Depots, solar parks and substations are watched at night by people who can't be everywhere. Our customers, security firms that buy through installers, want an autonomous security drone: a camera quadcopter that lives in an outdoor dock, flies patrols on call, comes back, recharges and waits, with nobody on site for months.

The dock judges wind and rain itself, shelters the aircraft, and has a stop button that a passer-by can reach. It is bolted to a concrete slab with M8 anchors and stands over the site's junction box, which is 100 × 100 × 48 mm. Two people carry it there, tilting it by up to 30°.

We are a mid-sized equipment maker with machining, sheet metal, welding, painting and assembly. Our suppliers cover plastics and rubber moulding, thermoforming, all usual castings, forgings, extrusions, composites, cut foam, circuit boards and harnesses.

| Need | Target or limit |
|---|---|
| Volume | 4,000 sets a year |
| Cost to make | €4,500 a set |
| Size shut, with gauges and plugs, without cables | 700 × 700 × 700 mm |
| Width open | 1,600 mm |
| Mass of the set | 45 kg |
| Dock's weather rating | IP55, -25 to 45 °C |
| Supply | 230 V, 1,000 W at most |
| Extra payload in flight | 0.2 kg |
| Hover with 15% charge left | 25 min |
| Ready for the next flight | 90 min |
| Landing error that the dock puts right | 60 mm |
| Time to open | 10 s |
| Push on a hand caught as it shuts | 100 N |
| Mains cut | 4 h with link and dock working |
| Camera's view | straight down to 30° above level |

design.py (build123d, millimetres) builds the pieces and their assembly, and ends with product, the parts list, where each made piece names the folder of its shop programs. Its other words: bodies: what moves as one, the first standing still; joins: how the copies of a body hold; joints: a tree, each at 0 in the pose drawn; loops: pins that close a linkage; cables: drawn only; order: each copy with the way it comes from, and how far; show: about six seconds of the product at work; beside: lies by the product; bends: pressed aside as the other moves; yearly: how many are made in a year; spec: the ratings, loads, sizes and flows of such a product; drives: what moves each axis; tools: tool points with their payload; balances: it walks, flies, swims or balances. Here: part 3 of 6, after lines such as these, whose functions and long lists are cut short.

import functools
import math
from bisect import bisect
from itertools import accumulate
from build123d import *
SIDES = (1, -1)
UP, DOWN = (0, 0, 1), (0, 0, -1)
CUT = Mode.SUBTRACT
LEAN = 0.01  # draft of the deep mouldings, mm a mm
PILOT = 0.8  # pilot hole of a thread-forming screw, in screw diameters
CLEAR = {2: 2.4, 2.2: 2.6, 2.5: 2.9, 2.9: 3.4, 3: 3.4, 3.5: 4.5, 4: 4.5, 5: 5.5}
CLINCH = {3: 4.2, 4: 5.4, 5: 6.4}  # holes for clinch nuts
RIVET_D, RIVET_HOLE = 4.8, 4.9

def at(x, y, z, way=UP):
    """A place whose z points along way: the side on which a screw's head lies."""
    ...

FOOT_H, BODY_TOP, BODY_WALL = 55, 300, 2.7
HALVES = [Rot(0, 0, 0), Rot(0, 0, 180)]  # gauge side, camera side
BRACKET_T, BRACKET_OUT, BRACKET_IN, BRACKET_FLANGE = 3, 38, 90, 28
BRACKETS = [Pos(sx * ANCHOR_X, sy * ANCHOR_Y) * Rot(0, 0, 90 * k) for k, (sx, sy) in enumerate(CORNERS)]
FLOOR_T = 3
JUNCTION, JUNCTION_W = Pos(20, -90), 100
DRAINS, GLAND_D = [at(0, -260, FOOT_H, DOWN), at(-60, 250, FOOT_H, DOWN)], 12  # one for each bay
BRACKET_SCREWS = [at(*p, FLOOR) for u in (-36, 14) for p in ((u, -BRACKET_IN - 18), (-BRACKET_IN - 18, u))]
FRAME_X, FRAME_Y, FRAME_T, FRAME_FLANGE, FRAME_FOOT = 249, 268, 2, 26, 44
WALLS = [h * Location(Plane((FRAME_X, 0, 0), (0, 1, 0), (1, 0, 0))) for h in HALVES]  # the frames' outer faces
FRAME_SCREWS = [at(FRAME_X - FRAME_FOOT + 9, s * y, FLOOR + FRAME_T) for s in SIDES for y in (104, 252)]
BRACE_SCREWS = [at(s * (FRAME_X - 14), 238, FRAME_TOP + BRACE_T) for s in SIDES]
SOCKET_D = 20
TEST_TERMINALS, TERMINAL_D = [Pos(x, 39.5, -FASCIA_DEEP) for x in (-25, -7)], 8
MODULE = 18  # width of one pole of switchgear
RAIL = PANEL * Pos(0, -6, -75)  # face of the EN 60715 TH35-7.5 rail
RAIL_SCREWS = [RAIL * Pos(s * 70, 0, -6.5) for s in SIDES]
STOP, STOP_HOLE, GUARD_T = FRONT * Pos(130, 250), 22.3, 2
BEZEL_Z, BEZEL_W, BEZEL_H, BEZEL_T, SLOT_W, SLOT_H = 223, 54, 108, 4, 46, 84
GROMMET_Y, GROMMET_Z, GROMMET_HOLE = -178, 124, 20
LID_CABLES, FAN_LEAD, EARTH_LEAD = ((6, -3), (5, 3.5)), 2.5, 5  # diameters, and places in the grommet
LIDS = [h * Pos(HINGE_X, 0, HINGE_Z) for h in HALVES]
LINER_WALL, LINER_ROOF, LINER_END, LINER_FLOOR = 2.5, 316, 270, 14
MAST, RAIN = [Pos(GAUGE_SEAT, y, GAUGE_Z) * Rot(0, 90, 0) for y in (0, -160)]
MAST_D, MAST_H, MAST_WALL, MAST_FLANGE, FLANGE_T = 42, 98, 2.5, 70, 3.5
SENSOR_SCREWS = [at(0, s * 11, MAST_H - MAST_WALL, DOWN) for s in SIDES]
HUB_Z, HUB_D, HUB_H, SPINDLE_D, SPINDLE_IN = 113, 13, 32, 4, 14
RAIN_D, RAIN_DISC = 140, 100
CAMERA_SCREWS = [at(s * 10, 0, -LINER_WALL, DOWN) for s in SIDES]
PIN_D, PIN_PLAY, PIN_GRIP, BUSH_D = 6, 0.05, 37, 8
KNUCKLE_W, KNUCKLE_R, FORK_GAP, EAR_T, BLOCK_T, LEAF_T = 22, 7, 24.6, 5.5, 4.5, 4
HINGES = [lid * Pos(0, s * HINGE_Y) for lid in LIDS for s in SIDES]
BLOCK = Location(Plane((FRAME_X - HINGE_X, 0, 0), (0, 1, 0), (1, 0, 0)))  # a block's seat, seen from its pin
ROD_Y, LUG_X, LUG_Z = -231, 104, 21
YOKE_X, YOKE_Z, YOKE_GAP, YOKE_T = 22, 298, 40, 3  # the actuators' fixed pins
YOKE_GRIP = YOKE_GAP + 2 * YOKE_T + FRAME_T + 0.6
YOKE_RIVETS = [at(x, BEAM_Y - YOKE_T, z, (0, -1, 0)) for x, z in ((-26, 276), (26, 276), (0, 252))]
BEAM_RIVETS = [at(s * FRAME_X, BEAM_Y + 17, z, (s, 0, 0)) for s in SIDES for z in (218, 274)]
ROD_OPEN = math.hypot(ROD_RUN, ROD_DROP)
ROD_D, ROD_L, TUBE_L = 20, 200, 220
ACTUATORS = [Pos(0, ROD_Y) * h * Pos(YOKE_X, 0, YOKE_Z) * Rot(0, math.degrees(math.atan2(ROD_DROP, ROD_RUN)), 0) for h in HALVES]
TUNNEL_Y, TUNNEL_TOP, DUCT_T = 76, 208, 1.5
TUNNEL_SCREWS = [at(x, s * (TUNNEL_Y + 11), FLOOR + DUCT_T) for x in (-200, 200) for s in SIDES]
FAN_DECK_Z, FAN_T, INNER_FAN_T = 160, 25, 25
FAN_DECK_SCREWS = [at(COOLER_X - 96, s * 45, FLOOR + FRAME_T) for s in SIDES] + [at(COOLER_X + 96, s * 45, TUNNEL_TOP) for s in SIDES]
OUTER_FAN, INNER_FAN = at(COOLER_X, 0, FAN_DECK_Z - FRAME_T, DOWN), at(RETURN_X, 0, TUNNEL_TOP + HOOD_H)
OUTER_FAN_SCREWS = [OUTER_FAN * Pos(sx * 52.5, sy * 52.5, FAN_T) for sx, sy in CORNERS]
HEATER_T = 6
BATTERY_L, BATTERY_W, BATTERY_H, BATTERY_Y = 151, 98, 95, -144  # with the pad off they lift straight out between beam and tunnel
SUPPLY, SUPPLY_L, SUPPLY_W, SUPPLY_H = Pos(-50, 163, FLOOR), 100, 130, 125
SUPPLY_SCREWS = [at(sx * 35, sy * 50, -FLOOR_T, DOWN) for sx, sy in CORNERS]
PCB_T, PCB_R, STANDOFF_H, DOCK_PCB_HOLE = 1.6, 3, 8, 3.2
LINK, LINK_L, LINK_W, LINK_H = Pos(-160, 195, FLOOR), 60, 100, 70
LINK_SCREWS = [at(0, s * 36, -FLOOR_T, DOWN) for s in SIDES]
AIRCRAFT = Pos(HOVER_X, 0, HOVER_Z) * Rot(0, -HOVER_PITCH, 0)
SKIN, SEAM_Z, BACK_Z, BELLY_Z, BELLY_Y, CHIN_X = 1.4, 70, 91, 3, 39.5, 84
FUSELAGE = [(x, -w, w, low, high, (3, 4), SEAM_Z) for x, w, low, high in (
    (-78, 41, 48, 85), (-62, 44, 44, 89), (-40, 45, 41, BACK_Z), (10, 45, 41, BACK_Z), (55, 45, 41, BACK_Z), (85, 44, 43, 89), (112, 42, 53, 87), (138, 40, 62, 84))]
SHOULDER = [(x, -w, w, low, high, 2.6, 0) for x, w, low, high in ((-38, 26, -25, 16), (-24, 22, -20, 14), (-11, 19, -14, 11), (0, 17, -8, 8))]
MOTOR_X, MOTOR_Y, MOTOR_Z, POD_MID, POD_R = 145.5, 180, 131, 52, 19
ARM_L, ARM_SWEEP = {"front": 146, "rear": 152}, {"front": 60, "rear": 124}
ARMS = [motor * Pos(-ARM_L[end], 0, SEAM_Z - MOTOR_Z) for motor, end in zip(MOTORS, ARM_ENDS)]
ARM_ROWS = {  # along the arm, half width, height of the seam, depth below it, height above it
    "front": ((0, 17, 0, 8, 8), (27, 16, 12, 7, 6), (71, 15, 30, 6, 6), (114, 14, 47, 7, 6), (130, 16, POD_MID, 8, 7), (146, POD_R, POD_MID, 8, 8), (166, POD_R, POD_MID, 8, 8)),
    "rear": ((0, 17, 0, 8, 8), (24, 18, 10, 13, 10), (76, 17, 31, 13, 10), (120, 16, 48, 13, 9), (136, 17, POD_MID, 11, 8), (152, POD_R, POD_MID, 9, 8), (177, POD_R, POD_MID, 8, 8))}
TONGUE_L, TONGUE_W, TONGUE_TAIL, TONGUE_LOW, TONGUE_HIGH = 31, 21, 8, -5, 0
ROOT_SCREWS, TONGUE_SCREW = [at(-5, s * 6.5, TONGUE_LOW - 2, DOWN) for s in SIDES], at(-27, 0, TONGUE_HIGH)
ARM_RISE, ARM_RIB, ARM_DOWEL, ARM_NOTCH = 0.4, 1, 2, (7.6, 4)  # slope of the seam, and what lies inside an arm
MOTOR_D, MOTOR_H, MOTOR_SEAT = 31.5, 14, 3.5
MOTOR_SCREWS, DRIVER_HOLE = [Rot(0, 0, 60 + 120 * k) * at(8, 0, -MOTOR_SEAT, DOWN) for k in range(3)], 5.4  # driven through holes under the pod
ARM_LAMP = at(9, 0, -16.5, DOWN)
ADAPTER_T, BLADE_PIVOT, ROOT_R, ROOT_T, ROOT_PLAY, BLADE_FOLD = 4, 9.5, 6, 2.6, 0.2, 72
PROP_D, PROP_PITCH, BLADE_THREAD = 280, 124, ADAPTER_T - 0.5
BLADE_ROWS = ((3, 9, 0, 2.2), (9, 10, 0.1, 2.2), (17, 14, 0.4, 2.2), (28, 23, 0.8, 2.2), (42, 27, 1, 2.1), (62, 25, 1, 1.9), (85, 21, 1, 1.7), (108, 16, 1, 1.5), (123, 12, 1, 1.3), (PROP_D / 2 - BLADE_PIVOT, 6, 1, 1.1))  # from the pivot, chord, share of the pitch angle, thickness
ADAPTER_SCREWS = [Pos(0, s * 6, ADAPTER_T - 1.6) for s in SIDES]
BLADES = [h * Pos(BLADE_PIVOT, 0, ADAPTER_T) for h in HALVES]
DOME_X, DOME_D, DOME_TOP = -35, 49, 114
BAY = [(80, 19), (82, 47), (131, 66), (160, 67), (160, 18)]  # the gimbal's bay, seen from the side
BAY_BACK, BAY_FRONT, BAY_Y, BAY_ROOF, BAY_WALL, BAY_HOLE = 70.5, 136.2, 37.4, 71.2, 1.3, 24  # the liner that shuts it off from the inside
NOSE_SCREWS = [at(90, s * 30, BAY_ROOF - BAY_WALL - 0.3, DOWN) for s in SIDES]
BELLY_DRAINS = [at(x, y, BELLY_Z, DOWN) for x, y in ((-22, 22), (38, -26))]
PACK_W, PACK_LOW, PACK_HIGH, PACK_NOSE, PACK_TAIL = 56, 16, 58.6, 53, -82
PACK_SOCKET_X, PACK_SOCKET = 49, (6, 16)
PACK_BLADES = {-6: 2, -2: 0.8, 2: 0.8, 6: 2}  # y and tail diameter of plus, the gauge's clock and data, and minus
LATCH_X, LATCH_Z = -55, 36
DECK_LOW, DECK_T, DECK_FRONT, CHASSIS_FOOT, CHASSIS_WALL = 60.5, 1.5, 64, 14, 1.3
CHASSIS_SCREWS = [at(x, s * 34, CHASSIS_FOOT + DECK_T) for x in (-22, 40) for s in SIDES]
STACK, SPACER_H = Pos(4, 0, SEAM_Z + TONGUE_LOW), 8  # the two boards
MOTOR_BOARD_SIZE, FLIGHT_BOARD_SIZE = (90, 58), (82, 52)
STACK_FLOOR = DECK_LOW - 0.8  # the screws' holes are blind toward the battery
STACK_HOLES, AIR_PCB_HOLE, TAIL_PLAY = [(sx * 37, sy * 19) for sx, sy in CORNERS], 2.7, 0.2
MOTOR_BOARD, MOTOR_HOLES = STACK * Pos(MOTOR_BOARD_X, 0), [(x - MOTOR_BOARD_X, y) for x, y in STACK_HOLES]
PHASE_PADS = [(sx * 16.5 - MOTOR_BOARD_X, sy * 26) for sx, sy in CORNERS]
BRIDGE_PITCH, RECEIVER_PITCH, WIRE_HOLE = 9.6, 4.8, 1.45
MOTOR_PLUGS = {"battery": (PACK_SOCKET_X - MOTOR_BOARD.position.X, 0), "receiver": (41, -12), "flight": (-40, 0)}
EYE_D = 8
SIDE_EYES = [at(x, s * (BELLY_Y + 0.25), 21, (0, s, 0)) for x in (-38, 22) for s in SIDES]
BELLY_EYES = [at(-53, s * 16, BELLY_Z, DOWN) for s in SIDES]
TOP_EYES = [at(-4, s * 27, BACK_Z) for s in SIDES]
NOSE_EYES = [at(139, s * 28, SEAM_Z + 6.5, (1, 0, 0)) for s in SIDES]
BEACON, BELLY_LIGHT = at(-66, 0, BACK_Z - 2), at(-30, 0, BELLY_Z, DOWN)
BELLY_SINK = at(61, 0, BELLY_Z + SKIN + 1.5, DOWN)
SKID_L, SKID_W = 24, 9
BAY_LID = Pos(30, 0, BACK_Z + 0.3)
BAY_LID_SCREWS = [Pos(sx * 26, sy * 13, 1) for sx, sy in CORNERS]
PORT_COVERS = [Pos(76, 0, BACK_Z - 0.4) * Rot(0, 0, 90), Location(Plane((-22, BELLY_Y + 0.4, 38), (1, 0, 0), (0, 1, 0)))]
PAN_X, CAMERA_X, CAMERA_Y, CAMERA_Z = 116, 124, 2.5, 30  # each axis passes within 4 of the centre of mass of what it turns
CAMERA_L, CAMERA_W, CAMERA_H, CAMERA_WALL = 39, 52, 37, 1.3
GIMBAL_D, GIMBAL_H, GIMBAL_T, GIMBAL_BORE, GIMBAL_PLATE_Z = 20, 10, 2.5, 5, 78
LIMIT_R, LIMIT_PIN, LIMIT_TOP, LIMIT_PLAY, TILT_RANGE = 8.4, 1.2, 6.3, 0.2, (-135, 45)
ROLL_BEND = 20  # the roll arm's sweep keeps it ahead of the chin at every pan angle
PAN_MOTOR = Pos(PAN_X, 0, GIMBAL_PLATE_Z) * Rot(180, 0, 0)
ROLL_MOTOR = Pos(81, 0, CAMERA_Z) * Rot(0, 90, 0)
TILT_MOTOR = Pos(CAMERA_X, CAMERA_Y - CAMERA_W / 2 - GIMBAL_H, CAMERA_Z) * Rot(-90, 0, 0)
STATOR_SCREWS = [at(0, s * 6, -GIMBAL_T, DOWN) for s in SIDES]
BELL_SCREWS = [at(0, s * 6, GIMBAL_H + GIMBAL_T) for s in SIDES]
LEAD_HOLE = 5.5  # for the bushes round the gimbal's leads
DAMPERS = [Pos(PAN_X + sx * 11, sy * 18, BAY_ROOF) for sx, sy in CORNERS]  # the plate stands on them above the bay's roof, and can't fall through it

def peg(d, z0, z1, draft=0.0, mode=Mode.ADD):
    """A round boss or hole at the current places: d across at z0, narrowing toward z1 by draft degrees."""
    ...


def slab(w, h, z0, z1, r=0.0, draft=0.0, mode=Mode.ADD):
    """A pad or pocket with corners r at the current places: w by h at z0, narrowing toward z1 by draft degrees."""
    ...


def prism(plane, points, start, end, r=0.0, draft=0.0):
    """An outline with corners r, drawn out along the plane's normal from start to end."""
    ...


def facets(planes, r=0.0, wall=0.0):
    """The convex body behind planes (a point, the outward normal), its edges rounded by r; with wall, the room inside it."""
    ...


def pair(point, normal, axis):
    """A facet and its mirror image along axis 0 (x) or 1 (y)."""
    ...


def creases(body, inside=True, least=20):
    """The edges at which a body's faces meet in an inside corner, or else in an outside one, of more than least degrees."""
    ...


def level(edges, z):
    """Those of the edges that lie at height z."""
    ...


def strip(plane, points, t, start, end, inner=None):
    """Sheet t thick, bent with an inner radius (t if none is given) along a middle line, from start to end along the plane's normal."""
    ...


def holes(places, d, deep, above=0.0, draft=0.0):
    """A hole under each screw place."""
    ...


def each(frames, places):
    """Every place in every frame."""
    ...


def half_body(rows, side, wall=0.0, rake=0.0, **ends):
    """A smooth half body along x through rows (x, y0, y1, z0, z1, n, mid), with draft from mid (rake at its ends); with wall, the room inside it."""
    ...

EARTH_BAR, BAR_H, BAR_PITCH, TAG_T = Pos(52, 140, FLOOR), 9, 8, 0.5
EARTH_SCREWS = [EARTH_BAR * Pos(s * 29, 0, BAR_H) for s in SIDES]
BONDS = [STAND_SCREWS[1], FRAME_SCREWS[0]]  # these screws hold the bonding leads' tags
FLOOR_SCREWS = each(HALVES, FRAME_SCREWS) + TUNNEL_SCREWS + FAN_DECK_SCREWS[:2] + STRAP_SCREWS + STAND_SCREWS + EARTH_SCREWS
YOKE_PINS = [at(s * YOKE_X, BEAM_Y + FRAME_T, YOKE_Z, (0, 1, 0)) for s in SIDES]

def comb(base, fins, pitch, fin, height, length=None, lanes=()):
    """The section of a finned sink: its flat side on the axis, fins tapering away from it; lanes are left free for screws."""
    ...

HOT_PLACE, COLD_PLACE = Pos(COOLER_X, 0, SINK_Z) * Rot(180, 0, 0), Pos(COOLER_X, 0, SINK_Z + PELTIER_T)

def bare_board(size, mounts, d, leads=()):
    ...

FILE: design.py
# ---------------------------------------------------------------- aircraft

@functools.cache
def fuselage(side, wall=0.0):
    """The body above (side 1) or below its seam, with the shoulders for the arms, and the antenna dome or the belly."""
    with BuildPart() as form:
        add(half_body(FUSELAGE, side, wall, 2 * LEAN, start=(5, "flat"), end=(5, "flat"), count=40))
        with Locations(*ARMS):
            add(half_body(SHOULDER, side, wall, count=8))
        if side > 0:
            with BuildPart(mode=Mode.PRIVATE) as dome:
                with Locations((DOME_X, 0)):
                    peg(DOME_D - 2 * wall, BACK_Z - 8, DOME_TOP - wall, 6)
                fillet(dome.edges().sort_by(Axis.Z)[-1], 3.5 - wall)
            add(dome.part)
        else:
            belly = [((0, 0, BELLY_Z), DOWN), ((0, 0, SEAM_Z - 2), UP), ((CHIN_X, 0, BELLY_Z), (1, 0, -LEAN)), ((-68, 0, BELLY_Z), (-1, 0, -LEAN)), *pair((0, BELLY_Y, BELLY_Z), (0, 1, -LEAN), 1)]
            add(facets(belly, 6, wall))
            if not wall:
                fillet(creases(form.part, least=10), SKIN / 2)
    return form.part


def hull_windows():
    """What is cut from the hull sideways, by the way that it faces."""
    pack = prism(Plane.YZ, [(s * (PACK_W / 2 + 0.6), z) for s, z in ((1, PACK_LOW - 0.4), (1, PACK_HIGH + 0.8), (-1, PACK_HIGH + 0.8), (-1, PACK_LOW - 0.4))], -130, -62, 2)
    with BuildPart() as bay:
        add(prism(Plane.XZ, BAY, -47, 47))
        with Locations(Location(Plane((CHIN_X, -20, 13), (0, 1, 0), (1, 0, 0)))):  # recess in the chin
            slab(20, 5, -0.4, 70, 1.5)
    windows = {"+X": bay.part, "-X": pack}
    for name, s in (("+Y", 1), ("-Y", -1)):
        with BuildPart() as pins:
            with Locations(*[p for p in SIDE_EYES if s * p.position.Y > 0]):
                peg(EYE_D + 0.1, -2, 60)
            with Locations(Location(Plane((LATCH_X, s * BELLY_Y, LATCH_Z), (1, 0, 0), (0, s, 0)))):
                slab(4, 11, -2, 60)
            if s > 0:
                with Locations(PORT_COVERS[1]):
                    slab(14, 6, -2.2, 60, 2)
        windows[name] = pins.part
    return windows


def make_hull():
    floor = BELLY_Z + SKIN
    with BuildPart() as bosses:
        with Locations(*each(ARMS, ROOT_SCREWS)):
            peg(7.6, 12, -2, 1)
        add(fuselage(-1, SKIN / 3), mode=Mode.INTERSECT)
    with BuildPart() as hull:
        add(fuselage(-1))
        add(fuselage(-1, SKIN), mode=CUT)
        add(bosses.part)
        with Locations(*each(ARMS, ROOT_SCREWS)):
            peg(5, 12, 0, 1, CUT)
        holes(each(ARMS, ROOT_SCREWS), CLEAR[2.2], 3)
        with Locations(*[(p.position.X, p.position.Y) for p in CHASSIS_SCREWS]):
            peg(5, floor - 0.4, CHASSIS_FOOT, 1)
        holes(CHASSIS_SCREWS, PILOT * 2.2, 10.5, draft=0.6)
        with Locations((-44, 0), (43, 0)):  # the battery slides on these ribs
            slab(1.3, 50, floor - 0.5, PACK_LOW, draft=0.6)
        fillet(level(hull.edges(Select.LAST), floor), SKIN / 2)
        with Locations(*[(76, s * 26) for s in SIDES]):  # the bay's liner stands on these
            slab(8, 1.3, floor - 0.5, BAY[0][1] - BAY_WALL - 0.1, draft=0.6)
        holes(BELLY_DRAINS, 2, SKIN)
        for window in hull_windows().values():
            add(window, mode=CUT)
        holes(BELLY_EYES + [BELLY_LIGHT], EYE_D + 0.1, SKIN)
        with Locations(BELLY_SINK):
            slab(32, 37, 0, 4, mode=CUT)
    return hull.part


VENT_SLOTS = [Location(Plane((-72, 5.2 * k, SEAM_Z + 7), (0, 1, 0), (-1, 0, 0))) for k in range(-4, 5)]


def make_top_cover():
    with BuildPart() as bosses:
        with Locations(*each(ARMS, [Pos(p.position.X, p.position.Y) for p in ROOT_SCREWS])):
            peg(5.4, 20, 0, 1)
        with Locations(*NOSE_SCREWS):
            peg(5.2, -22, -4, 0.6)
        add(fuselage(1, SKIN / 3), mode=Mode.INTERSECT)
    with BuildPart() as cover:
        add(fuselage(1))
        with Locations(*TOP_EYES, BEACON):  # flat seats
            peg(13.2, -5, 0, 12)
        with Locations(*NOSE_EYES):
            peg(12, -9, 0, 3)
        with Locations(BAY_LID):
            slab(62, 36, -1.4, 0, 4, 20)
        with Locations(PORT_COVERS[0]):
            slab(22, 14, -1.6, 0, 4, 20)
        add(fuselage(1, SKIN), mode=CUT)
        fillet([e for e in creases(cover.part) if e.center().Z > BACK_Z - 6], SKIN / 2)
        add(bosses.part)
        with Locations(*NOSE_SCREWS):
            peg(4.6, -4, -BAY_WALL - 0.1, 0.6)
        holes(each(ARMS, ROOT_SCREWS), PILOT * 2.2, 14, -6.5, 0.6)
        holes(NOSE_SCREWS, PILOT * 2.2, 14, draft=0.6)
        with Locations(BAY_LID):
            with Locations(*BAY_LID_SCREWS):
                peg(4.8, -2, -7, 1)
            holes(BAY_LID_SCREWS, PILOT * 2.2, 7)
            slab(44, 26, 0, -4, 3, mode=CUT)
        with Locations(PORT_COVERS[0]):
            slab(14, 6, 0, -4, 2, mode=CUT)
        holes(TOP_EYES + [BEACON], EYE_D + 0.1, 6)
        holes(NOSE_EYES, EYE_D + 0.1, 8)
        with Locations(*VENT_SLOTS):
            slab(3.4, 8, 0, 10, mode=CUT)
    return cover.part


def bay_form(wall=0.0):
    """The gimbal's bay as a solid, widening toward the nose."""
    return facets([((BAY_BACK, 0, 0), (-1, 0, 0)), ((200, 0, 0), (1, 0, 0)), ((PAN_X, 0, BAY_ROOF), (-LEAN, 0, 1)), ((BAY_BACK, 0, BAY[0][1] - BAY_WALL), (-LEAN, 0, -1)),
                   *pair((BAY_BACK, BAY_Y, 0), (-LEAN, 1, 0), 1), *pair((BAY_BACK, BAY_Y - 4.2, 0), (-1, 1, 0), 1)], 1.5 * BAY_WALL, wall)


def beyond_liner():
    """What lies ahead of the liner's edge, which follows the hull's opening and its round corners."""
    edge = [(CHIN_X - SKIN, -20), (CHIN_X - SKIN, 19.2), (BAY[0][0], 19.2), (BAY[0][0] + 0.4, 50.4), (89, 51.9), (129, 68), (BAY_FRONT, 68.5), (BAY_FRONT, 120)]
    chin = [facets([((CHIN_X - SKIN, s * (BAY_Y - 2.8), 0), (-1, -s, 0)), ((0, 0, 30), UP)]) for s in SIDES]
    nose = [facets([((BAY_FRONT, s * (BAY_Y - 3.4), 0), (-1, -s, 0))]) for s in SIDES]
    return [prism(Plane.XZ, edge + [(210, 120), (210, -20)], -80, 80), *chin, *nose]


def make_bay_liner():
    """Sill, back, cheeks and roof of the gimbal's bay, bonded into the hull all round. A collar round the pan motor lets cooling air in and keeps spray out."""
    with BuildPart() as liner:
        add(bay_form())
        add(bay_form(BAY_WALL), mode=CUT)
        for beyond in beyond_liner():
            add(beyond, mode=CUT)
        with Locations((PAN_X, 0, BAY_ROOF)):
            peg(BAY_HOLE + 2.4, -0.5, 2.8)
            peg(BAY_HOLE, -2, 3, mode=CUT)
        fillet([e for e in creases(liner.part) if e.is_closed], BAY_WALL / 3)
        holes(DAMPERS, 4, 2, 1)
        holes(NOSE_SCREWS, CLEAR[2.2], 2)
    return liner.part


def make_landing_foot():
    return facets([((0, 0, 0), UP), ((0, 0, -BELLY_Z), DOWN), *pair((SKID_L / 2, 0, 0), (1, 0, -1.2), 0), *pair((0, SKID_W / 2, 0), (0, 1, -2 * LEAN), 1), *pair((0, SKID_W / 2, -2), (0, 1, -1), 1)])


def make_bay_lid():
    with BuildPart() as lid:
        slab(59, 33, 0, 1, 3)
        holes(BAY_LID_SCREWS, CLEAR[2.2], 1)
    return lid.part


def make_port_cover():
    with BuildPart() as cover:
        slab(19, 11, 0, 1.2, 3, 2)
        slab(14.4, 6.4, 0, -2, 2.2)
    return cover.part

def make_chassis():
    """Battery tunnel, deck for the boards, and seats for the arms' tails on its walls."""
    deck, seat, wall = DECK_LOW + DECK_T, SEAM_Z + TONGUE_LOW, CHASSIS_WALL
    with BuildPart() as chassis:
        for grow, top, mode in ((wall, deck, Mode.ADD), (0, DECK_LOW, CUT)):
            front = ((PACK_NOSE + 2, 0, CHASSIS_FOOT), (1, 0, -LEAN)) if grow else ((PACK_NOSE + 0.3, 0, DECK_LOW), (1, 0, LEAN))
            add(facets([((0, 0, top), UP), ((0, 0, CHASSIS_FOOT - wall + grow), DOWN), ((-65 - wall + grow, 0, 0), (-1, 0, -LEAN)),
                        front, *pair((0, PACK_W / 2 + 0.3 + grow, DECK_LOW), (0, 1, LEAN), 1)]), mode=mode)
        fillet(creases(chassis.part), wall / 2)
        with Locations(*[p * Pos(0, -math.copysign(1, p.position.Y)) for p in CHASSIS_SCREWS]):
            slab(16, 7.6, -DECK_T, 0, 0.5)
        fillet(level(creases(chassis.part), CHASSIS_FOOT + DECK_T), wall / 2)
        holes(CHASSIS_SCREWS, CLEAR[2.2], DECK_T)
        with Locations((DECK_FRONT - 5.5, 0)):
            slab(11, 58, DECK_LOW, deck, 2)
        for s in SIDES:  # gussets carry the side walls on under the front arms
            add(facets([((0, 0, deck), UP), ((PACK_NOSE + 1, 0, 0), (-1, 0, 0)), ((62, 0, DECK_LOW), (1, 0, -0.3)),
                        ((0, s * (PACK_W / 2 + 0.3), DECK_LOW), (0, -s, -LEAN)), ((0, s * (PACK_W / 2 + 0.3 + wall), DECK_LOW), (0, s, LEAN))]))
        fillet([e for e in creases(chassis.part) if e.center().X > PACK_NOSE and abs(e.center().Y) < PACK_W / 2 + 0.6 and e.length > 5], wall / 2)
        with Locations(*each(ARMS, [Pos(TONGUE_SCREW.position.X, 0, -SEAM_Z)])):
            peg(6.4, DECK_LOW, seat, 1)
            peg(PILOT * 2.2, DECK_LOW, seat, mode=CUT)
        with Locations(*[STACK * Pos(x, y) for x, y in STACK_HOLES]):
            peg(5, deck - seat, 0, 1)
            peg(5, DECK_LOW - seat, PACK_HIGH + 0.3 - seat, 3)
            peg(PILOT * 2.2, 0, STACK_FLOOR - seat, 0.6, CUT)
        with Locations((PACK_SOCKET_X, 0)):
            slab(PACK_SOCKET[0] + 0.4, PACK_SOCKET[1] + 0.4, DECK_LOW, deck, mode=CUT)
    return chassis.part


POD_END = dict(end=(POD_R - 1, "barrel"))


def arm_rows(end):
    return [(x, -w, w, mid - low, mid + high, 2.6 if w < POD_R else (4, 3), mid) for x, w, mid, low, high in ARM_ROWS[end]]


@functools.cache
def arm_form(end, side, wall=0.0):
    return half_body(arm_rows(end), side, wall, **POD_END)


def arm_fin(end, side):
    """The fin halfway along an arm."""
    x, _, mid, low, high = ARM_ROWS[end][2]
    top = mid + side * ((high if side > 0 else low) + (9 if end == "front" else 5))
    planes = [((x, 0, top), (-0.3 * side, 0, side)), ((x, 0, mid + 2 * side), (0.4 * side, 0, -side)), *pair((0, 1, top), (0, 1, 0.04 * side), 1)]
    return facets(planes + [((x + s * 7, 0, top), (s, 0, side * (0.8 - 0.4 * s * side))) for s in SIDES], 0.8)


def upper_arm(end):
    motor = Pos(ARM_L[end], 0, MOTOR_Z - SEAM_Z)
    with BuildPart() as posts:
        with Locations(*[(x, 0, mid) for x, _, mid, _, _ in ARM_ROWS[end][1:4:2]]):
            peg(3, 12, 1.6, 1)
        add(arm_form(end, 1, SKIN / 3), mode=Mode.INTERSECT)
    with BuildPart() as arm:
        add(arm_form(end, 1))
        add(arm_fin(end, 1))
        with Locations(motor):
            peg(27, -3, 0, 10)
        add(arm_form(end, 1, SKIN).split(Plane((SKIN, 0, 0), z_dir=(1, 0, -0.05))), mode=CUT)
        slab(6, ARM_NOTCH[0], -1, ARM_NOTCH[1], draft=3, mode=CUT)  # the wires pass the root's wall here
        add(posts.part)
        for x, _, mid, _, _ in ARM_ROWS[end][1:4:2]:  # dowels that place the halves for welding
            with Locations((x, 0, mid)):
                peg(ARM_DOWEL, 2, -2, 1)
        with Locations(motor):
            with Locations(*MOTOR_SCREWS):
                peg(6, -2, 0, 1)
            holes(MOTOR_SCREWS, CLEAR[2.5], MOTOR_SEAT)
            peg(7, 0, -4, mode=CUT)  # the motor's leads
    return arm.part


def lower_arm(end):
    motor, (x, _, mid, _, _) = Pos(ARM_L[end], 0, MOTOR_Z - SEAM_Z), ARM_ROWS[end][2]
    sockets = [Pos(row[0], 0, row[2]) for row in ARM_ROWS[end][1:4:2]]
    tongue = [(2, TONGUE_W / 2), (-10, TONGUE_W / 2), (-TONGUE_L, TONGUE_TAIL / 2)]
    with BuildPart() as ribs:  # two carry the tongue's moment into the arm, and a spine joins the dowels' sockets
        for y, first, last in ((7, 2, 40), (-7, 2, 40), (0, *(p.position.X for p in sockets))):
            add(facets([((first, 0, 0), (-1, 0, 0)), ((last, 0, ARM_RISE * last), (1, 0, 0.05)), ((0, 0, ARM_RISE * last + 8), UP), ((0, 0, -10), DOWN), ((x, 0, mid + 5), (-ARM_RISE, 0, 1)),
                        *(((x, y + s * ARM_RIB / 2, mid), (-ARM_RISE * LEAN, s, LEAN)) for s in SIDES)]))
        add(arm_form(end, -1, SKIN / 3), mode=Mode.INTERSECT)
    with BuildPart() as posts:
        with Locations(*sockets):
            peg(4.6, -14, 0.8, 1)
        add(arm_form(end, -1, SKIN / 3), mode=Mode.INTERSECT)
    with BuildPart() as arm:
        add(arm_form(end, -1))
        if end == "front":
            add(arm_fin(end, -1))
        add(arm_form(end, -1, SKIN).split(Plane((2 * SKIN, 0, 0), z_dir=(1, 0, 0.05))), mode=CUT)  # closed at the root; the wires leave by the upper half
        add(ribs.part)
        roots = arm.edges(Select.LAST)
        fillet([e for e in creases(arm.part) if e in roots], ARM_RIB / 2)
        add(posts.part)
        holes(sockets, ARM_DOWEL + 0.2, 2.8, 2, 1)
        add(prism(Plane.XY, tongue + [(u, -v) for u, v in tongue[::-1]], -TONGUE_HIGH, -TONGUE_LOW, 1.5, 1).mirror(Plane.XY))
        holes([Pos(p.position.X, p.position.Y, TONGUE_HIGH) for p in (*ROOT_SCREWS, TONGUE_SCREW)], CLEAR[2.2], 5)
        with Locations((10, 0)):  # drain
            slab(12, 3, -10, 2, 1.2, 1, CUT)
        holes([motor * ARM_LAMP], EYE_D + 0.1, 5, 2)
        holes(each([motor], MOTOR_SCREWS), DRIVER_HOLE, 0, 20)
    return arm.part


def make_front_upper_arm():
    return upper_arm("front")


def make_front_lower_arm():
    return lower_arm("front")


def make_rear_upper_arm():
    return upper_arm("rear")


def make_rear_lower_arm():
    return lower_arm("rear")


def blade_planes(hand):
    """The plane of each section, x along its chord, toward the leading edge of an anticlockwise blade and the trailing edge of a clockwise one."""
    angles = [share * math.atan(PROP_PITCH / (2 * math.pi * (x + BLADE_PIVOT))) for x, _, share, _ in BLADE_ROWS]
    return [Plane((row[0], 0, 0.6), (0, math.cos(a), hand * math.sin(a)), (1, 0, 0)) for row, a in zip(BLADE_ROWS, angles)]


def blade(hand):
    with BuildPart() as vane:
        for plane, (_, chord, _, thick) in zip(blade_planes(hand), BLADE_ROWS):
            with BuildSketch(plane):
                with BuildLine():
                    Polyline((-chord / 2, 0.4), (-chord / 2, -0.4), (chord / 2, -0.4), (chord / 2, 0.4))
                    Bezier((chord / 2, 0.4), (hand * chord / 4, 2 * thick - 1.2), (-chord / 2, 0.4))
                make_face()
        loft(ruled=True)
        peg(2 * ROOT_R, 0, ROOT_T)
        peg(4.2, -1, 4, mode=CUT)
    return vane.part


def make_anticlockwise_blade():
    return blade(1)


def make_clockwise_blade():
    return blade(-1)


def make_blade_adapter():
    with BuildPart() as adapter:
        with BuildSketch():
            SlotCenterToCenter(2 * BLADE_PIVOT, 11)
            Circle(9.5)
        extrude(amount=ADAPTER_T, taper=1.5)
        holes(BLADES, 3, ADAPTER_T)
        holes(ADAPTER_SCREWS, CLEAR[2], ADAPTER_T)
        holes(ADAPTER_SCREWS, 4.4, 0, 2)
        holes([Pos(0, 0, ADAPTER_T)], 4.1, ADAPTER_T)  # pilot on the motor's shaft
    return adapter.part


def make_motor_board():
    (x, y), socket = MOTOR_PLUGS["receiver"], MOTOR_PLUGS["battery"][0]
    wires = [(x, y), (x, y - RECEIVER_PITCH)] + [(u + side * BRIDGE_PITCH, v) for u, v in PHASE_PADS for side in (-1, 0, 1)]
    return bare_board(MOTOR_BOARD_SIZE, MOTOR_HOLES, AIR_PCB_HOLE, [(socket, v, tail + TAIL_PLAY) for v, tail in PACK_BLADES.items()] + [(*p, WIRE_HOLE) for p in wires])


def make_flight_board():
    return bare_board(FLIGHT_BOARD_SIZE, STACK_HOLES, AIR_PCB_HOLE)


BELLY_FINS = dict(length=31, base=1.5, fins=9, pitch=4.2, fin=1.4, height=3.5)
BELLY_SECTION = [(-21, 1.5), (-21, 0), (21, 0), (21, 1.5), *comb(**BELLY_FINS)[2:]]


def make_belly_sink():
    with BuildPart() as sink:
        add(prism(Plane.YZ, BELLY_SECTION, -BELLY_FINS["length"] / 2, BELLY_FINS["length"] / 2))
    return sink.part


def make_damping_plate():
    with BuildPart() as plate:
        slab(31, 45, 0, GIMBAL_T, 4.5)
        with GridLocations(0, 50, 1, 2):
            slab(11, 24, 0, GIMBAL_T, 4, mode=CUT)
        holes([Pos(p.position.X - PAN_X, p.position.Y, GIMBAL_T) for p in DAMPERS], 4.1, GIMBAL_T)
        holes([Pos(0, p.position.Y, GIMBAL_T) for p in STATOR_SCREWS], 2.5, GIMBAL_T)
        holes([Pos(0, 0, GIMBAL_T)], LEAD_HOLE, GIMBAL_T)
    return plate.part


def gimbal_arm(reach, drop, bend=None):
    """A bent arm, drawn lying in xy: one leg sits on a motor's bell at the origin, the other carries the next motor, whose axis lies at y = -drop."""
    t, r = GIMBAL_T, GIMBAL_D / 2
    with BuildPart() as arm:
        add(strip(Plane.XY, [(0, -t / 2), (-reach - t / 2, -t / 2), (-reach - t / 2, -drop)], t, -r, r, bend))
        for place in (Location(Plane((0, 0, 0), (1, 0, 0), (0, 1, 0))), Location(Plane((-reach - t, -drop, 0), (0, 1, 0), (-1, 0, 0)))):
            with Locations(place):
                peg(GIMBAL_D, 0, -t)
                holes([Pos(0, p.position.Y) for p in STATOR_SCREWS], 2.5, t)
                peg(LEAD_HOLE, 0, -t, mode=CUT)
    return arm.part


def make_pan_arm():
    return gimbal_arm(PAN_X - ROLL_MOTOR.position.X, GIMBAL_PLATE_Z - GIMBAL_H - CAMERA_Z)


def make_roll_arm():
    return gimbal_arm(-TILT_MOTOR.position.Y, CAMERA_X - ROLL_MOTOR.position.X - GIMBAL_H, ROLL_BEND)


CAMERA = Location(Plane((CAMERA_X, CAMERA_Y, CAMERA_Z), (0, 1, 0), (1, 0, 0)))  # z looks ahead
CAMERA_FRONT = CAMERA_L / 2
CAMERA_WINDOWS = [(12, -5, 19), (-13, -6, 15)]  # wide and thermal lens: x, y, diameter
TELE_WINDOW = Pos(-3, 11)
CAMERA_PLUGS, CAMERA_PLUG_D = [at(CAMERA_W / 2 - 0.8, p.position.Y, 0, (1, 0, 0)) for p in BELL_SCREWS], 5  # a straight driver reaches the tilt motor's screws here


def make_camera_housing():
    w = CAMERA_WALL
    with BuildPart() as housing:
        slab(CAMERA_W - 1, CAMERA_H, CAMERA_FRONT, -CAMERA_FRONT, 8, 1)
        fillet(housing.edges().group_by(Axis.Z)[0], 5)
        with BuildPart(mode=CUT) as room:
            slab(CAMERA_W - 1 - 2 * w, CAMERA_H - 2 * w, CAMERA_FRONT, w - CAMERA_FRONT, 8 - w, 1)
            fillet(room.edges().group_by(Axis.Z)[0], 5 - w)
        add(prism(Plane.YZ, [(-9, -6), (9, -6), (9.5, CAMERA_FRONT), (-9.5, CAMERA_FRONT)], -CAMERA_W / 2, 1.2 - CAMERA_W / 2))  # seat of the tilt motor
        add(facets([((0, 0, 4), UP), ((0, 0, 3 - CAMERA_FRONT), DOWN), ((1.7 - CAMERA_W / 2, 0, 0), (-1, 0, 0)), ((GIMBAL_T - CAMERA_W / 2, 0, 0), (1, 0, 0.018)), *pair((0, 9, 4), (0, 1, 0.03), 1)]))
        holes(each([CAMERA.inverse() * TILT_MOTOR], BELL_SCREWS), 2.5, 3)
        holes(CAMERA_PLUGS, CAMERA_PLUG_D, 2, 1)
        holes([CAMERA.inverse() * TILT_MOTOR * Pos(0, 0, GIMBAL_H + GIMBAL_T)], LEAD_HOLE, 3, 0.5)
    return housing.part


def make_camera_bezel():
    with BuildPart() as bezel:
        slab(CAMERA_W - 1, CAMERA_H, 0, 1.5, 8, 2)
        for x, y, d in CAMERA_WINDOWS:
            holes([Pos(x, y, 1.5)], d, 1.5)
        with Locations(TELE_WINDOW):
            slab(18, 9, 0, 1.5, 2, mode=CUT)
    return bezel.part


# ---------------------------------------------------------------- bought: fasteners

def turned(points):
    """A round part from its half section, as (radius, z)."""
    with BuildPart() as part:
        with BuildSketch(Plane.XZ):
            with BuildLine():
                Polyline(*points, close=True)
            make_face()
        revolve(axis=Axis.Z)
    return part.part


def hexagon(flats, z0, z1):
    return prism(Plane.XY, [(flats / math.sqrt(3) * math.cos(k * math.pi / 3), flats / math.sqrt(3) * math.sin(k * math.pi / 3)) for k in range(6)], z0, z1)


@functools.cache
def button_screw(d, length):
    head, high, key = 1.9 * d, 0.55 * d, {2.5: 1.5, 3: 2, 4: 2.5, 5: 3}[d]
    with BuildPart() as screw:
        add(turned([(0, -length), (d / 2, -length), (d / 2, 0), (head / 2, 0), (head / 2, 0.2 * high), (0.4 * head, 0.68 * high), (0.24 * head, high), (0, high)]))
        add(hexagon(key, 0.35 * high, high), mode=CUT)
    return screw.part


@functools.cache
def pan_screw(d, length, pointed=True):
    head, high = (1.9 * d, 0.83 * d) if pointed else (2 * d, 0.8 * d)
    tip = [(0.1 * d, -length), (d / 2, 0.8 * d - length)] if pointed else [(d / 2, -length)]
    with BuildPart() as screw:
        add(turned([(0, -length), *tip, (d / 2, 0), (head / 2, 0), (head / 2, 0.55 * high), (head / 3, high), (0, high)]))
        with Locations(Rot(0, 0, 0), Rot(0, 0, 90)):
            slab(d, 0.22 * d, high, 0.4 * high, mode=CUT)
    return screw.part


def sleeve(outer, bore, z0, z1):
    with BuildPart() as ring:
        peg(outer, z0, z1)
        if bore:
            peg(bore, z0, z1, mode=CUT)
    return ring.part


def hex_nut(d, flats, high):
    with BuildPart() as nut:
        add(hexagon(flats, 0, high))
        peg(d, 0, high, mode=CUT)
    return nut.part


@functools.cache
def clinch_nut(d):
    body, high = {3: (6.3, 1.5), 4: (7.9, 2), 5: (8.7, 2)}[d]
    return turned([(d / 2, -0.9), (CLINCH[d] / 2, -0.9), (CLINCH[d] / 2, 0), (body / 2, 0), (body / 2, high), (d / 2, high)])


def blind_rivet(grip):
    """As set."""
    r = RIVET_D / 2
    return turned([(1.4, 1.4), (3, 1.2), (4.75, 0.4), (4.75, 0), (r, 0), (r, -grip), (3.4, -grip), (3.4, -grip - 1.5), (r, -grip - 3), (1.4, -grip - 3)])


def o_ring(bore, cord):
    with BuildPart() as ring:
        Torus((bore + cord) / 2, cord / 2)
    return ring.part


def make_cable_gland():
    with BuildPart() as gland:
        add(turned([(0, -8), (GLAND_D / 2, -8), (GLAND_D / 2, 5.5), (8.4, 5.5), (8.4, 16), (6, 22), (0, 22)]))
        add(hexagon(15, 0, 3.5))
        peg(EARTH_LEAD, -8, 22, mode=CUT)
    return gland.part


def make_pin_clip():
    with BuildPart() as clip:
        add(sleeve(11, 5, 0, 0.7))
        add(prism(Plane.XY, [(0, -2.1), (2, -2.1), (6, -3.2), (6, 3.2), (2, 2.1), (0, 2.1)], 0, 0.7), mode=CUT)
    return clip.part


def make_hinge_bush():
    return turned([(3, -7), (3.7, -7), (4, -6.5), (4, 0), (6, 0), (6, 1), (3, 1)])


def make_blade_screw():
    with BuildPart() as screw:
        add(turned([(0, -BLADE_THREAD), (1.5, -BLADE_THREAD), (1.5, 0), (2, 0), (2, ROOT_T + ROOT_PLAY), (3.8, ROOT_T + ROOT_PLAY), (3.8, ROOT_T + 1), (3, ROOT_T + 1.5), (0, ROOT_T + 1.5)]))
        add(hexagon(2, ROOT_T, ROOT_T + 1.5), mode=CUT)
    return screw.part


# ---------------------------------------------------------------- bought: units of the dock

def block(w, h, z0, z1, r=0.0):
    with BuildPart() as unit:
        slab(w, h, z0, z1, r)
    return unit.part


def make_actuator_case():
    """Along x from its fixed pin; the motor hangs under the tube."""
    with BuildPart() as case:
        with Locations(Rot(90, 0, 0)):
            peg(18, 0.4 - YOKE_GAP / 2, YOKE_GAP / 2 - 0.4)
        add(prism(Plane.XZ, [(0, -8), (16, -8), (16, 8), (0, 8)], -14, 14))
        add(prism(Plane.YZ, [(-17.5, -51), (17.5, -51), (17.5, 16), (-17.5, 16)], 15, 42, 14))
        with Locations(Rot(0, 90, 0)):
            peg(29, 42, TUBE_L)
            with Locations((33, 0)):
                peg(34, 42, 112)
            peg(ROD_D + 0.2, 34, TUBE_L, mode=CUT)
        with Locations(Rot(90, 0, 0)):
            peg(PIN_D + 0.05, -YOKE_GAP, YOKE_GAP, mode=CUT)
    return case.part


def make_actuator_rod():
    with BuildPart() as rod:
        with Locations(Rot(0, 90, 0)):
            peg(ROD_D, -ROD_L, -4)
        with Locations(Rot(90, 0, 0)):
            peg(18, 0.3 - FORK_GAP / 2, FORK_GAP / 2 - 0.3)
            peg(PIN_D + 0.05, -FORK_GAP, FORK_GAP, mode=CUT)
    return rod.part


def fan_frame(side, deep, pitch, hole):
    """Air leaves through the struts, toward -z."""
    with BuildPart() as frame:
        slab(side, side, 0, deep, 0.42 * (side - pitch))
        peg(side - 3, 0, deep, mode=CUT)
        peg(0.4 * side, 0, 0.12 * deep)
        with PolarLocations(0.34 * side, 3):
            slab(0.3 * side, 0.05 * side, 0, 0.12 * deep)
        peg(3, 0, 0.7 * deep)
        with GridLocations(pitch, pitch, 2, 2):
            peg(hole, 0, deep, mode=CUT)
    return frame.part


def fan_rotor(side, deep):
    with BuildPart() as rotor:
        peg(0.4 * side, 0.12 * deep + 0.2, deep - 0.5)
        vane = prism(Plane.YZ, [(-0.07 * side, 0.22 * deep), (0.8 - 0.07 * side, 0.22 * deep), (0.07 * side, 0.88 * deep), (0.07 * side - 0.8, 0.88 * deep)], 0.17 * side, side / 2 - 2.8)
        with PolarLocations(0, 7):
            add(vane)
        peg(3.1, 0, 0.7 * deep + 0.1, mode=CUT)
    return rotor.part


def make_heater():
    with BuildPart() as heater:
        slab(60, 60, 0, HEATER_T, 4)
        with GridLocations(7, 0, 6, 1):
            slab(5, 42, 0, HEATER_T, mode=CUT)
        with GridLocations(50, 50, 2, 2):
            peg(4.3, 0, HEATER_T, mode=CUT)
    return heater.part


def make_backup_battery():
    with BuildPart() as battery:
        slab(BATTERY_W, BATTERY_L, 0, BATTERY_H, 4)
        with Locations((-30, 62), (30, 62)):
            slab(6.3, 12, BATTERY_H, BATTERY_H + 6)
    return battery.part


def make_power_supply():
    with BuildPart() as supply:
        slab(SUPPLY_L, SUPPLY_W, 0, SUPPLY_H, 2)
        with Locations((SUPPLY_L / 2 - 10, 0)):
            slab(14, 90, SUPPLY_H, SUPPLY_H + 12)
        with Locations((-12, 0)):
            with GridLocations(0, 12, 1, 9):
                slab(60, 5, SUPPLY_H, SUPPLY_H - 2, mode=CUT)
        holes(SUPPLY_SCREWS, 4, FLOOR_T + 7)
    return supply.part


def make_link_computer():
    with BuildPart() as computer:
        slab(LINK_L, LINK_W, 0, LINK_H, 3)
        with GridLocations(LINK_L, 8, 2, 11):
            slab(12, 4, 6, LINK_H, mode=CUT)
        holes(LINK_SCREWS, 4, FLOOR_T + 7)
    return computer.part


def make_junction_box():
    with BuildPart() as box:
        slab(JUNCTION_W, JUNCTION_W, 0, 48, 3)
        slab(JUNCTION_W - 2, JUNCTION_W - 2, 1, 47, 2, mode=CUT)
        with BuildSketch(Plane.XZ.offset(JUNCTION_W / 2)):  # knock-outs
            with Locations((-20, 24), (20, 24)):
                Circle(13.5)
                Circle(12.5, mode=CUT)
        extrude(amount=-0.6, mode=CUT)
    return box.part


def make_drain_valve():
    """A cross port in its thread takes the water at the level of the floor."""
    r = GLAND_D / 2
    with BuildPart() as valve:
        add(turned([(3, -9), (r, -9), (r, 0), (12, 0), (12, 7), (10, 10), (3, 10)]))
        slab(GLAND_D + 1, 3, -FLOOR_T, -FLOOR_T - 2, mode=CUT)
    return valve.part


def make_drain_nut():
    with BuildPart() as nut:
        add(hex_nut(GLAND_D, 17, 5))
        with PolarLocations(0, 3):
            slab(22, 4, 0, 2, mode=CUT)
    return nut.part


def make_earth_bar():
    """One way and one clamping screw for each conductor."""
    with BuildPart() as bar:
        slab(68, 9, 0, BAR_H)
        with GridLocations(BAR_PITCH, 0, 6, 1):
            peg(6, BAR_H, BAR_H + 3)
            with Locations(at(0, 0, BAR_H / 2, (0, 1, 0))):
                peg(5.2, -5, 5, mode=CUT)
        holes([EARTH_BAR.inverse() * p for p in EARTH_SCREWS], CLEAR[4], BAR_H)
    return bar.part


def make_socket_cap():
    """It hangs on its strap while the plug is in."""
    with BuildPart() as cap:
        peg(26, 3, 3.9)
        with Locations((0, -22)):
            slab(4, 26, 3, 3.9)
        with Locations((0, -44)):
            peg(24, 3, 14)
            peg(SOCKET_D, 3, 12, mode=CUT)
        peg(SOCKET_D + 0.3, 3, 4, mode=CUT)
    return cap.part


def make_test_terminal():
    r = TERMINAL_D / 2
    return turned([(0, -16), (r, -16), (r, 0), (5.5, 0), (5.5, 2), (2, 2), (2, -12), (0, -12)])


def make_din_rail():
    """EN 60715 TH35-7.5."""
    half = [(17.5, 0), (12.5, 0), (12.5, -6.5)], [(13.5, -7.5), (13.5, -1), (17.5, -1)]
    with BuildPart() as rail:
        add(prism(Plane.YZ, half[0] + [(-y, z) for y, z in half[0][::-1] + half[1][::-1]] + half[1], -95, 95))
        holes([RAIL.inverse() * p for p in RAIL_SCREWS], 5.2, 1)
    return rail.part


def rail_module(poles, front):
    """A DIN 43880 case that clips behind the rail's lips."""
    w = poles * MODULE - 0.4
    with BuildPart() as unit:
        slab(w, 80, -4, 44)
        slab(w, 45, 44, 54)
        slab(w, 35.1, 0, -1.05, mode=CUT)
        slab(w, 33.8, 0, -4, mode=CUT)
        if front == "lever":
            with Locations((0, -6)):
                slab(w - 4, 8, 54, 59, 1)
        if front == "window":
            with Locations((0, 14)):
                with GridLocations(MODULE, 0, poles, 1):
                    slab(12, 4, 54, 53, mode=CUT)
        if front == "buttons":
            with Locations((0, 17), (0, 9), (0, 1)):
                slab(10, 6.5, 54, 55.5, 2)
            with Locations((0, -14)):
                slab(5.2, 12.6, 54, 46, mode=CUT)  # USB-A
    return unit.part


STOP_D, STOP_COLLAR, STOP_COLLAR_H, STOP_HEAD, STOP_RISE, STOP_TRAVEL, STOP_PANEL = 22, 29.5, 11, 40, 36, 5, 5.3


def make_stop_body():
    with BuildPart() as body:
        peg(STOP_COLLAR, 0, STOP_COLLAR_H)
        peg(STOP_D, 0, -13)
        peg(18.3, STOP_COLLAR_H, 1, mode=CUT)
    return body.part


def make_stop_head():
    with BuildPart() as head:
        peg(STOP_HEAD, STOP_RISE - 19, STOP_RISE)
        fillet(head.edges().sort_by(Axis.Z)[-1], 6)
        peg(18, 1 + STOP_TRAVEL, STOP_RISE - 18)
        with PolarLocations(STOP_HEAD / 2 + 0.3, 24):  # grip flutes
            peg(2, STOP_RISE - 11, STOP_RISE, mode=CUT)
        with BuildSketch(Plane.XY.offset(STOP_RISE)):
            for a in (0, 120, 240):
                SlotArc(CenterArc((0, 0), 10, a, 80), 1.4)
        extrude(amount=-0.7, mode=CUT)
    return head.part


def make_stop_contacts():
    with BuildPart() as contacts:
        slab(STOP_COLLAR, STOP_COLLAR, -13, -19, 2)
        with GridLocations(10, 0, 2, 1):
            slab(9.7, 38, -19, -47)
    return contacts.part


def make_panel_socket():
    with BuildPart() as socket:
        slab(28, 28, 0, 3, 4)
        peg(SOCKET_D, -16, 15)
    return socket.part


def make_cable_plug():
    return turned([(SOCKET_D / 2, 4), (13, 4), (13, 22), (11, 24), (11, 44), (9, 46), (9, 56), (6, 60), (0, 60), (0, 15), (SOCKET_D / 2, 15)])


def grommet(panel, cables):
    """Its membrane is pierced by the cables, and grips them."""
    r = GROMMET_HOLE / 2
    with BuildPart() as ring:
        add(turned([(0, 0), (7.5, 0), (7.5, 2), (r + 1.5, 2), (r + 2.5, 0), (r, 0), (r, -panel), (r + 1.5, -panel), (r - 0.5, -panel - 2), (7.5, -panel - 2), (7.5, -1.5), (0, -1.5)]))
        for d, x in cables:
            holes([Pos(x, 0)], d, 2)
    return ring.part


def make_eye():
    """A small camera or lamp module behind its bezel."""
    return turned([(0, -5), (EYE_D / 2, -5), (EYE_D / 2, 0), (5.4, 0), (5, 0.7), (3.4, 0.7), (2, 1.3), (0, 1.5)])


def make_arm_lamp():
    return turned([(0, -4), (EYE_D / 2, -4), (EYE_D / 2, 0.4), (2.8, 1.4), (0, 1.8)])


def make_inner_camera():
    with BuildPart() as camera:
        slab(32, 30, 0, 14, 5, 8)
        with Locations((0, 4)):
            peg(13, 14, 17)
        with Locations((0, -8)):
            peg(7, 14, 15)
        holes(CAMERA_SCREWS, 3, LINER_WALL + 7)
    return camera.part


def make_rain_sensor():
    r = RAIN_DISC / 2
    with BuildPart() as sensor:
        with BuildSketch(Plane.XZ):
            with BuildLine():
                Polyline((0, 10), (0, -14), (30, -14), (30, -2), (r + 6, -2), (r + 6, 0), (r, 0), (r, 4))
                TangentArc((0, 10), (r, 4), tangent=(1, 0))
            make_face()
        revolve(axis=Axis.Z)
    return sensor.part


def make_wind_sensor():
    with BuildPart() as sensor:
        add(turned([(0, MAST_H), (22.5, MAST_H), (22.5, MAST_H + 9), (19, MAST_H + 12), (8, HUB_Z - 1), (0, HUB_Z - 1)]))
        peg(SPINDLE_D + 0.1, MAST_H + 3, HUB_Z, mode=CUT)
        holes(SENSOR_SCREWS, 3, 9.5)
    return sensor.part


# ---------------------------------------------------------------- bought: units of the aircraft

def make_motor_stator():
    with BuildPart() as stator:
        peg(27, 0, 2.4)
        peg(21, 2.4, 9.8)
        with PolarLocations(11.2, 12):
            slab(3.4, 4.4, 2.8, 9.8)
        peg(4.1, 1, 10, mode=CUT)
        holes(MOTOR_SCREWS, 2.5, MOTOR_SEAT + 6)
    return stator.part


def make_motor_bell():
    r = MOTOR_D / 2
    with BuildPart() as bell:
        add(turned([(0, 1.1), (2, 1.1), (2, 10.3), (13.7, 10.3), (13.7, 1), (r, 1), (r, MOTOR_H - 2), (r - 2, MOTOR_H), (2, MOTOR_H), (2, MOTOR_H + 2.5), (0, MOTOR_H + 2.5)]))
        holes([Pos(0, 0, MOTOR_H) * p for p in ADAPTER_SCREWS], 2, 7)
    return bell.part


def make_gimbal_stator():
    with BuildPart() as stator:
        add(turned([(GIMBAL_BORE / 2, 0), (GIMBAL_D / 2, 0), (GIMBAL_D / 2, 4.8), (3.45, 4.8), (3.45, GIMBAL_H - 0.5), (GIMBAL_BORE / 2, GIMBAL_H - 0.5)]))
        holes(STATOR_SCREWS, 2, GIMBAL_T + 4.2)
        with Locations((LIMIT_R, 0)):
            peg(LIMIT_PIN, 0, LIMIT_TOP)
    return stator.part


def make_gimbal_bell():
    with BuildPart() as bell:
        add(sleeve(GIMBAL_D, 7, 5, GIMBAL_H))
        holes(BELL_SCREWS, 2, GIMBAL_T + 4.2)
        with BuildSketch():
            SlotArc(CenterArc((0, 0), LIMIT_R, TILT_RANGE[0], TILT_RANGE[1] - TILT_RANGE[0]), LIMIT_PIN + LIMIT_PLAY)
        extrude(amount=LIMIT_TOP + LIMIT_PLAY, dir=UP, mode=CUT)
    return bell.part


def make_damper():
    low, top = -BAY_WALL, GIMBAL_PLATE_Z - BAY_ROOF
    high = top + GIMBAL_T
    return turned([(0.8, low - 1.2), (2, low - 1.2), (2.7, low), (2, low), (2, 0), (3, 0), (3.8, 1.5), (3.8, top - 1.5), (3, top), (2, top), (2, high), (2.7, high), (2, high + 1.2), (0.8, high + 1.2)])


def make_lead_grommet():
    r = LEAD_HOLE / 2
    return turned([(r - 0.45, -GIMBAL_T), (r + 0.15, -GIMBAL_T), (r + 0.15, 0), (r + 0.9, 0), (r + 0.9, 0.5), (r, 0.5), (r - 0.45, 0)])


def make_camera_plug():
    r = CAMERA_PLUG_D / 2
    return turned([(0, -1.6), (r + 0.15, -1.6), (r + 0.15, 0), (r + 1, 0), (r + 0.6, 0.5), (0, 0.5)])


def make_camera_module():
    with BuildPart() as module:
        with Locations((1.5, 0)):
            slab(44, 31, 0, -5, 7)
            slab(35, 26, -5, -30, 3)
        for x, y, d in CAMERA_WINDOWS:
            with Locations((x, y)):
                peg(d - 0.3, 0, 1.2)
        with Locations(TELE_WINDOW):
            slab(17.7, 8.7, 0, 1.2, 2)
    return module.part


def make_flight_battery():
    with BuildPart() as pack:
        add(prism(Plane.YZ, [(-PACK_W / 2, PACK_LOW), (PACK_W / 2, PACK_LOW), (PACK_W / 2, PACK_HIGH), (-PACK_W / 2, PACK_HIGH)], PACK_TAIL, PACK_NOSE, 3))
        with Locations(at(PACK_TAIL, 0, LATCH_Z + 2, (-1, 0, 0))):
            slab(22, 22, 0, -0.6, 2, mode=CUT)
            peg(9, -0.6, 0.2)  # power button
        with Locations((PACK_SOCKET_X, 0)):
            with Locations(*[(0, y) for y in PACK_BLADES]):  # contact slots
                slab(10, 1, PACK_HIGH - 8, PACK_HIGH, mode=CUT)
    return pack.part


def make_battery_connector():
    """It hangs under the motor board by its solder tails."""
    low = PACK_HIGH + 0.7 - MOTOR_BOARD.position.Z
    with BuildPart() as connector:
        slab(*PACK_SOCKET, 0, low)
        for y, tail in PACK_BLADES.items():
            with Locations((0, y)):
                slab(PACK_SOCKET[0] - 1, 1, low, low - 7.8)
                peg(tail, 0, PCB_T + 1)
    return connector.part


def make_battery_latch():
    side = BELLY_Y + 1
    with BuildPart() as latch:
        add(prism(Plane.XY, [(PACK_TAIL, PACK_W / 2), (-70, PACK_W / 2), (-70, side - 4), (-66, side), (LATCH_X - 2, side), (LATCH_X - 2, side - 1.3), (LATCH_X + 1.8, side),
                             (LATCH_X + 4, side), (LATCH_X + 4, side + 2), (-74, side + 3), (PACK_TAIL, side - 3)], -9, 9))
        for s in SIDES:
            with Locations((LATCH_X, side - 1)):
                slab(6, 2, s * 5, s * 9, mode=CUT)
    return latch.part


# ---------------------------------------------------------------- where the copies stand

HERE = [Location()]
BLOCKS = each(HINGES, [BLOCK])
BEZELS = [wall * Pos(s * ROD_Y, BEZEL_Z) for wall, s in zip(WALLS, SIDES)]

ROD_EYES = [a * Pos(ROD_OPEN, 0) for a in ACTUATORS]
PINS = [Pos(p.position) * HALVES[p.position.Y > 0] * Rot(-90, 0, 0) * Pos(0, 0, PIN_GRIP / 2) for p in HINGES + ROD_EYES]  # heads toward the middle
FIXED_PINS = [Pos(p.position) * Rot(-90, 0, 0) * Pos(0, 0, 0.2) for p in YOKE_PINS]
GAUGE_LID, CAMERA_LID = LIDS
HUB = GAUGE_LID * MAST * Pos(0, 0, HUB_Z) * Rot(0, 0, 10)
STOP_BUTTON = STOP * Pos(0, 0, GUARD_T)
GIMBAL_STATORS = [PAN_MOTOR, ROLL_MOTOR, TILT_MOTOR]
GIMBAL_BELLS = [PAN_MOTOR, ROLL_MOTOR * Rot(0, 0, 90), TILT_MOTOR]
FLIP = Rot(180, 0, 0)


def behind(screws, grip):
    """Where the nuts of these screws sit."""
    return each(screws, [Pos(0, 0, -grip) * FLIP])


def over_tags(screws):
    """These screws, with those that hold a tag lifted by its thickness."""
    return [p * Pos(0, 0, TAG_T * any(p.position == bond.position for bond in BONDS)) for p in screws]


def aloft(*places):
    return each([AIRCRAFT], places)


PLACES = {
    "Base bracket": BRACKETS,
    "Floor plate": HERE,
    "Bracket screw": each(BRACKETS, BRACKET_SCREWS),
    "Bracket nut": behind(each(BRACKETS, BRACKET_SCREWS), FLOOR_T + BRACKET_T),
    "Floor nut": [at(p.position.X, p.position.Y, FOOT_H, DOWN) for p in FLOOR_SCREWS],
    "Anchor": BRACKETS,
    "Anchor washer": each(BRACKETS, [Pos(0, 0, BRACKET_T)]),
    "Anchor spring washer": each(BRACKETS, [Pos(0, 0, BRACKET_T + 1.6)]),
    "Anchor nut": each(BRACKETS, [Pos(0, 0, BRACKET_T + 3.6)]),
    "Side frame": HALVES,
    "Frame screw": over_tags(each(HALVES, FRAME_SCREWS)),
    "Rim brace": HALVES,
    "Brace screw": each(HALVES, BRACE_SCREWS),
    "Drive beam": HERE,
    "Beam rivet": BEAM_RIVETS,
    "Drive yoke": HERE,
    "Yoke rivet": YOKE_RIVETS,
    "Actuator case": ACTUATORS,
    "Actuator rod": ROD_EYES,
    "Yoke pin": FIXED_PINS,
    "Yoke clip": each(FIXED_PINS, [Pos(0, 0, -YOKE_GRIP - 0.72) * Rot(0, 0, 90)]),
    "Air tunnel": HERE,
    "Tunnel screw": TUNNEL_SCREWS,
    "Tunnel bead": HALVES,
    "Fan deck": HERE,
    "Fan deck screw": FAN_DECK_SCREWS,
    "Fan deck nut": behind(FAN_DECK_SCREWS[2:], DUCT_T + FRAME_T) + behind(OUTER_FAN_SCREWS, FAN_T + FRAME_T),
    "Outer fan frame": [OUTER_FAN],
    "Outer fan impeller": [OUTER_FAN],
    "Outer fan screw": OUTER_FAN_SCREWS,
    "Hot sink": [HOT_PLACE],
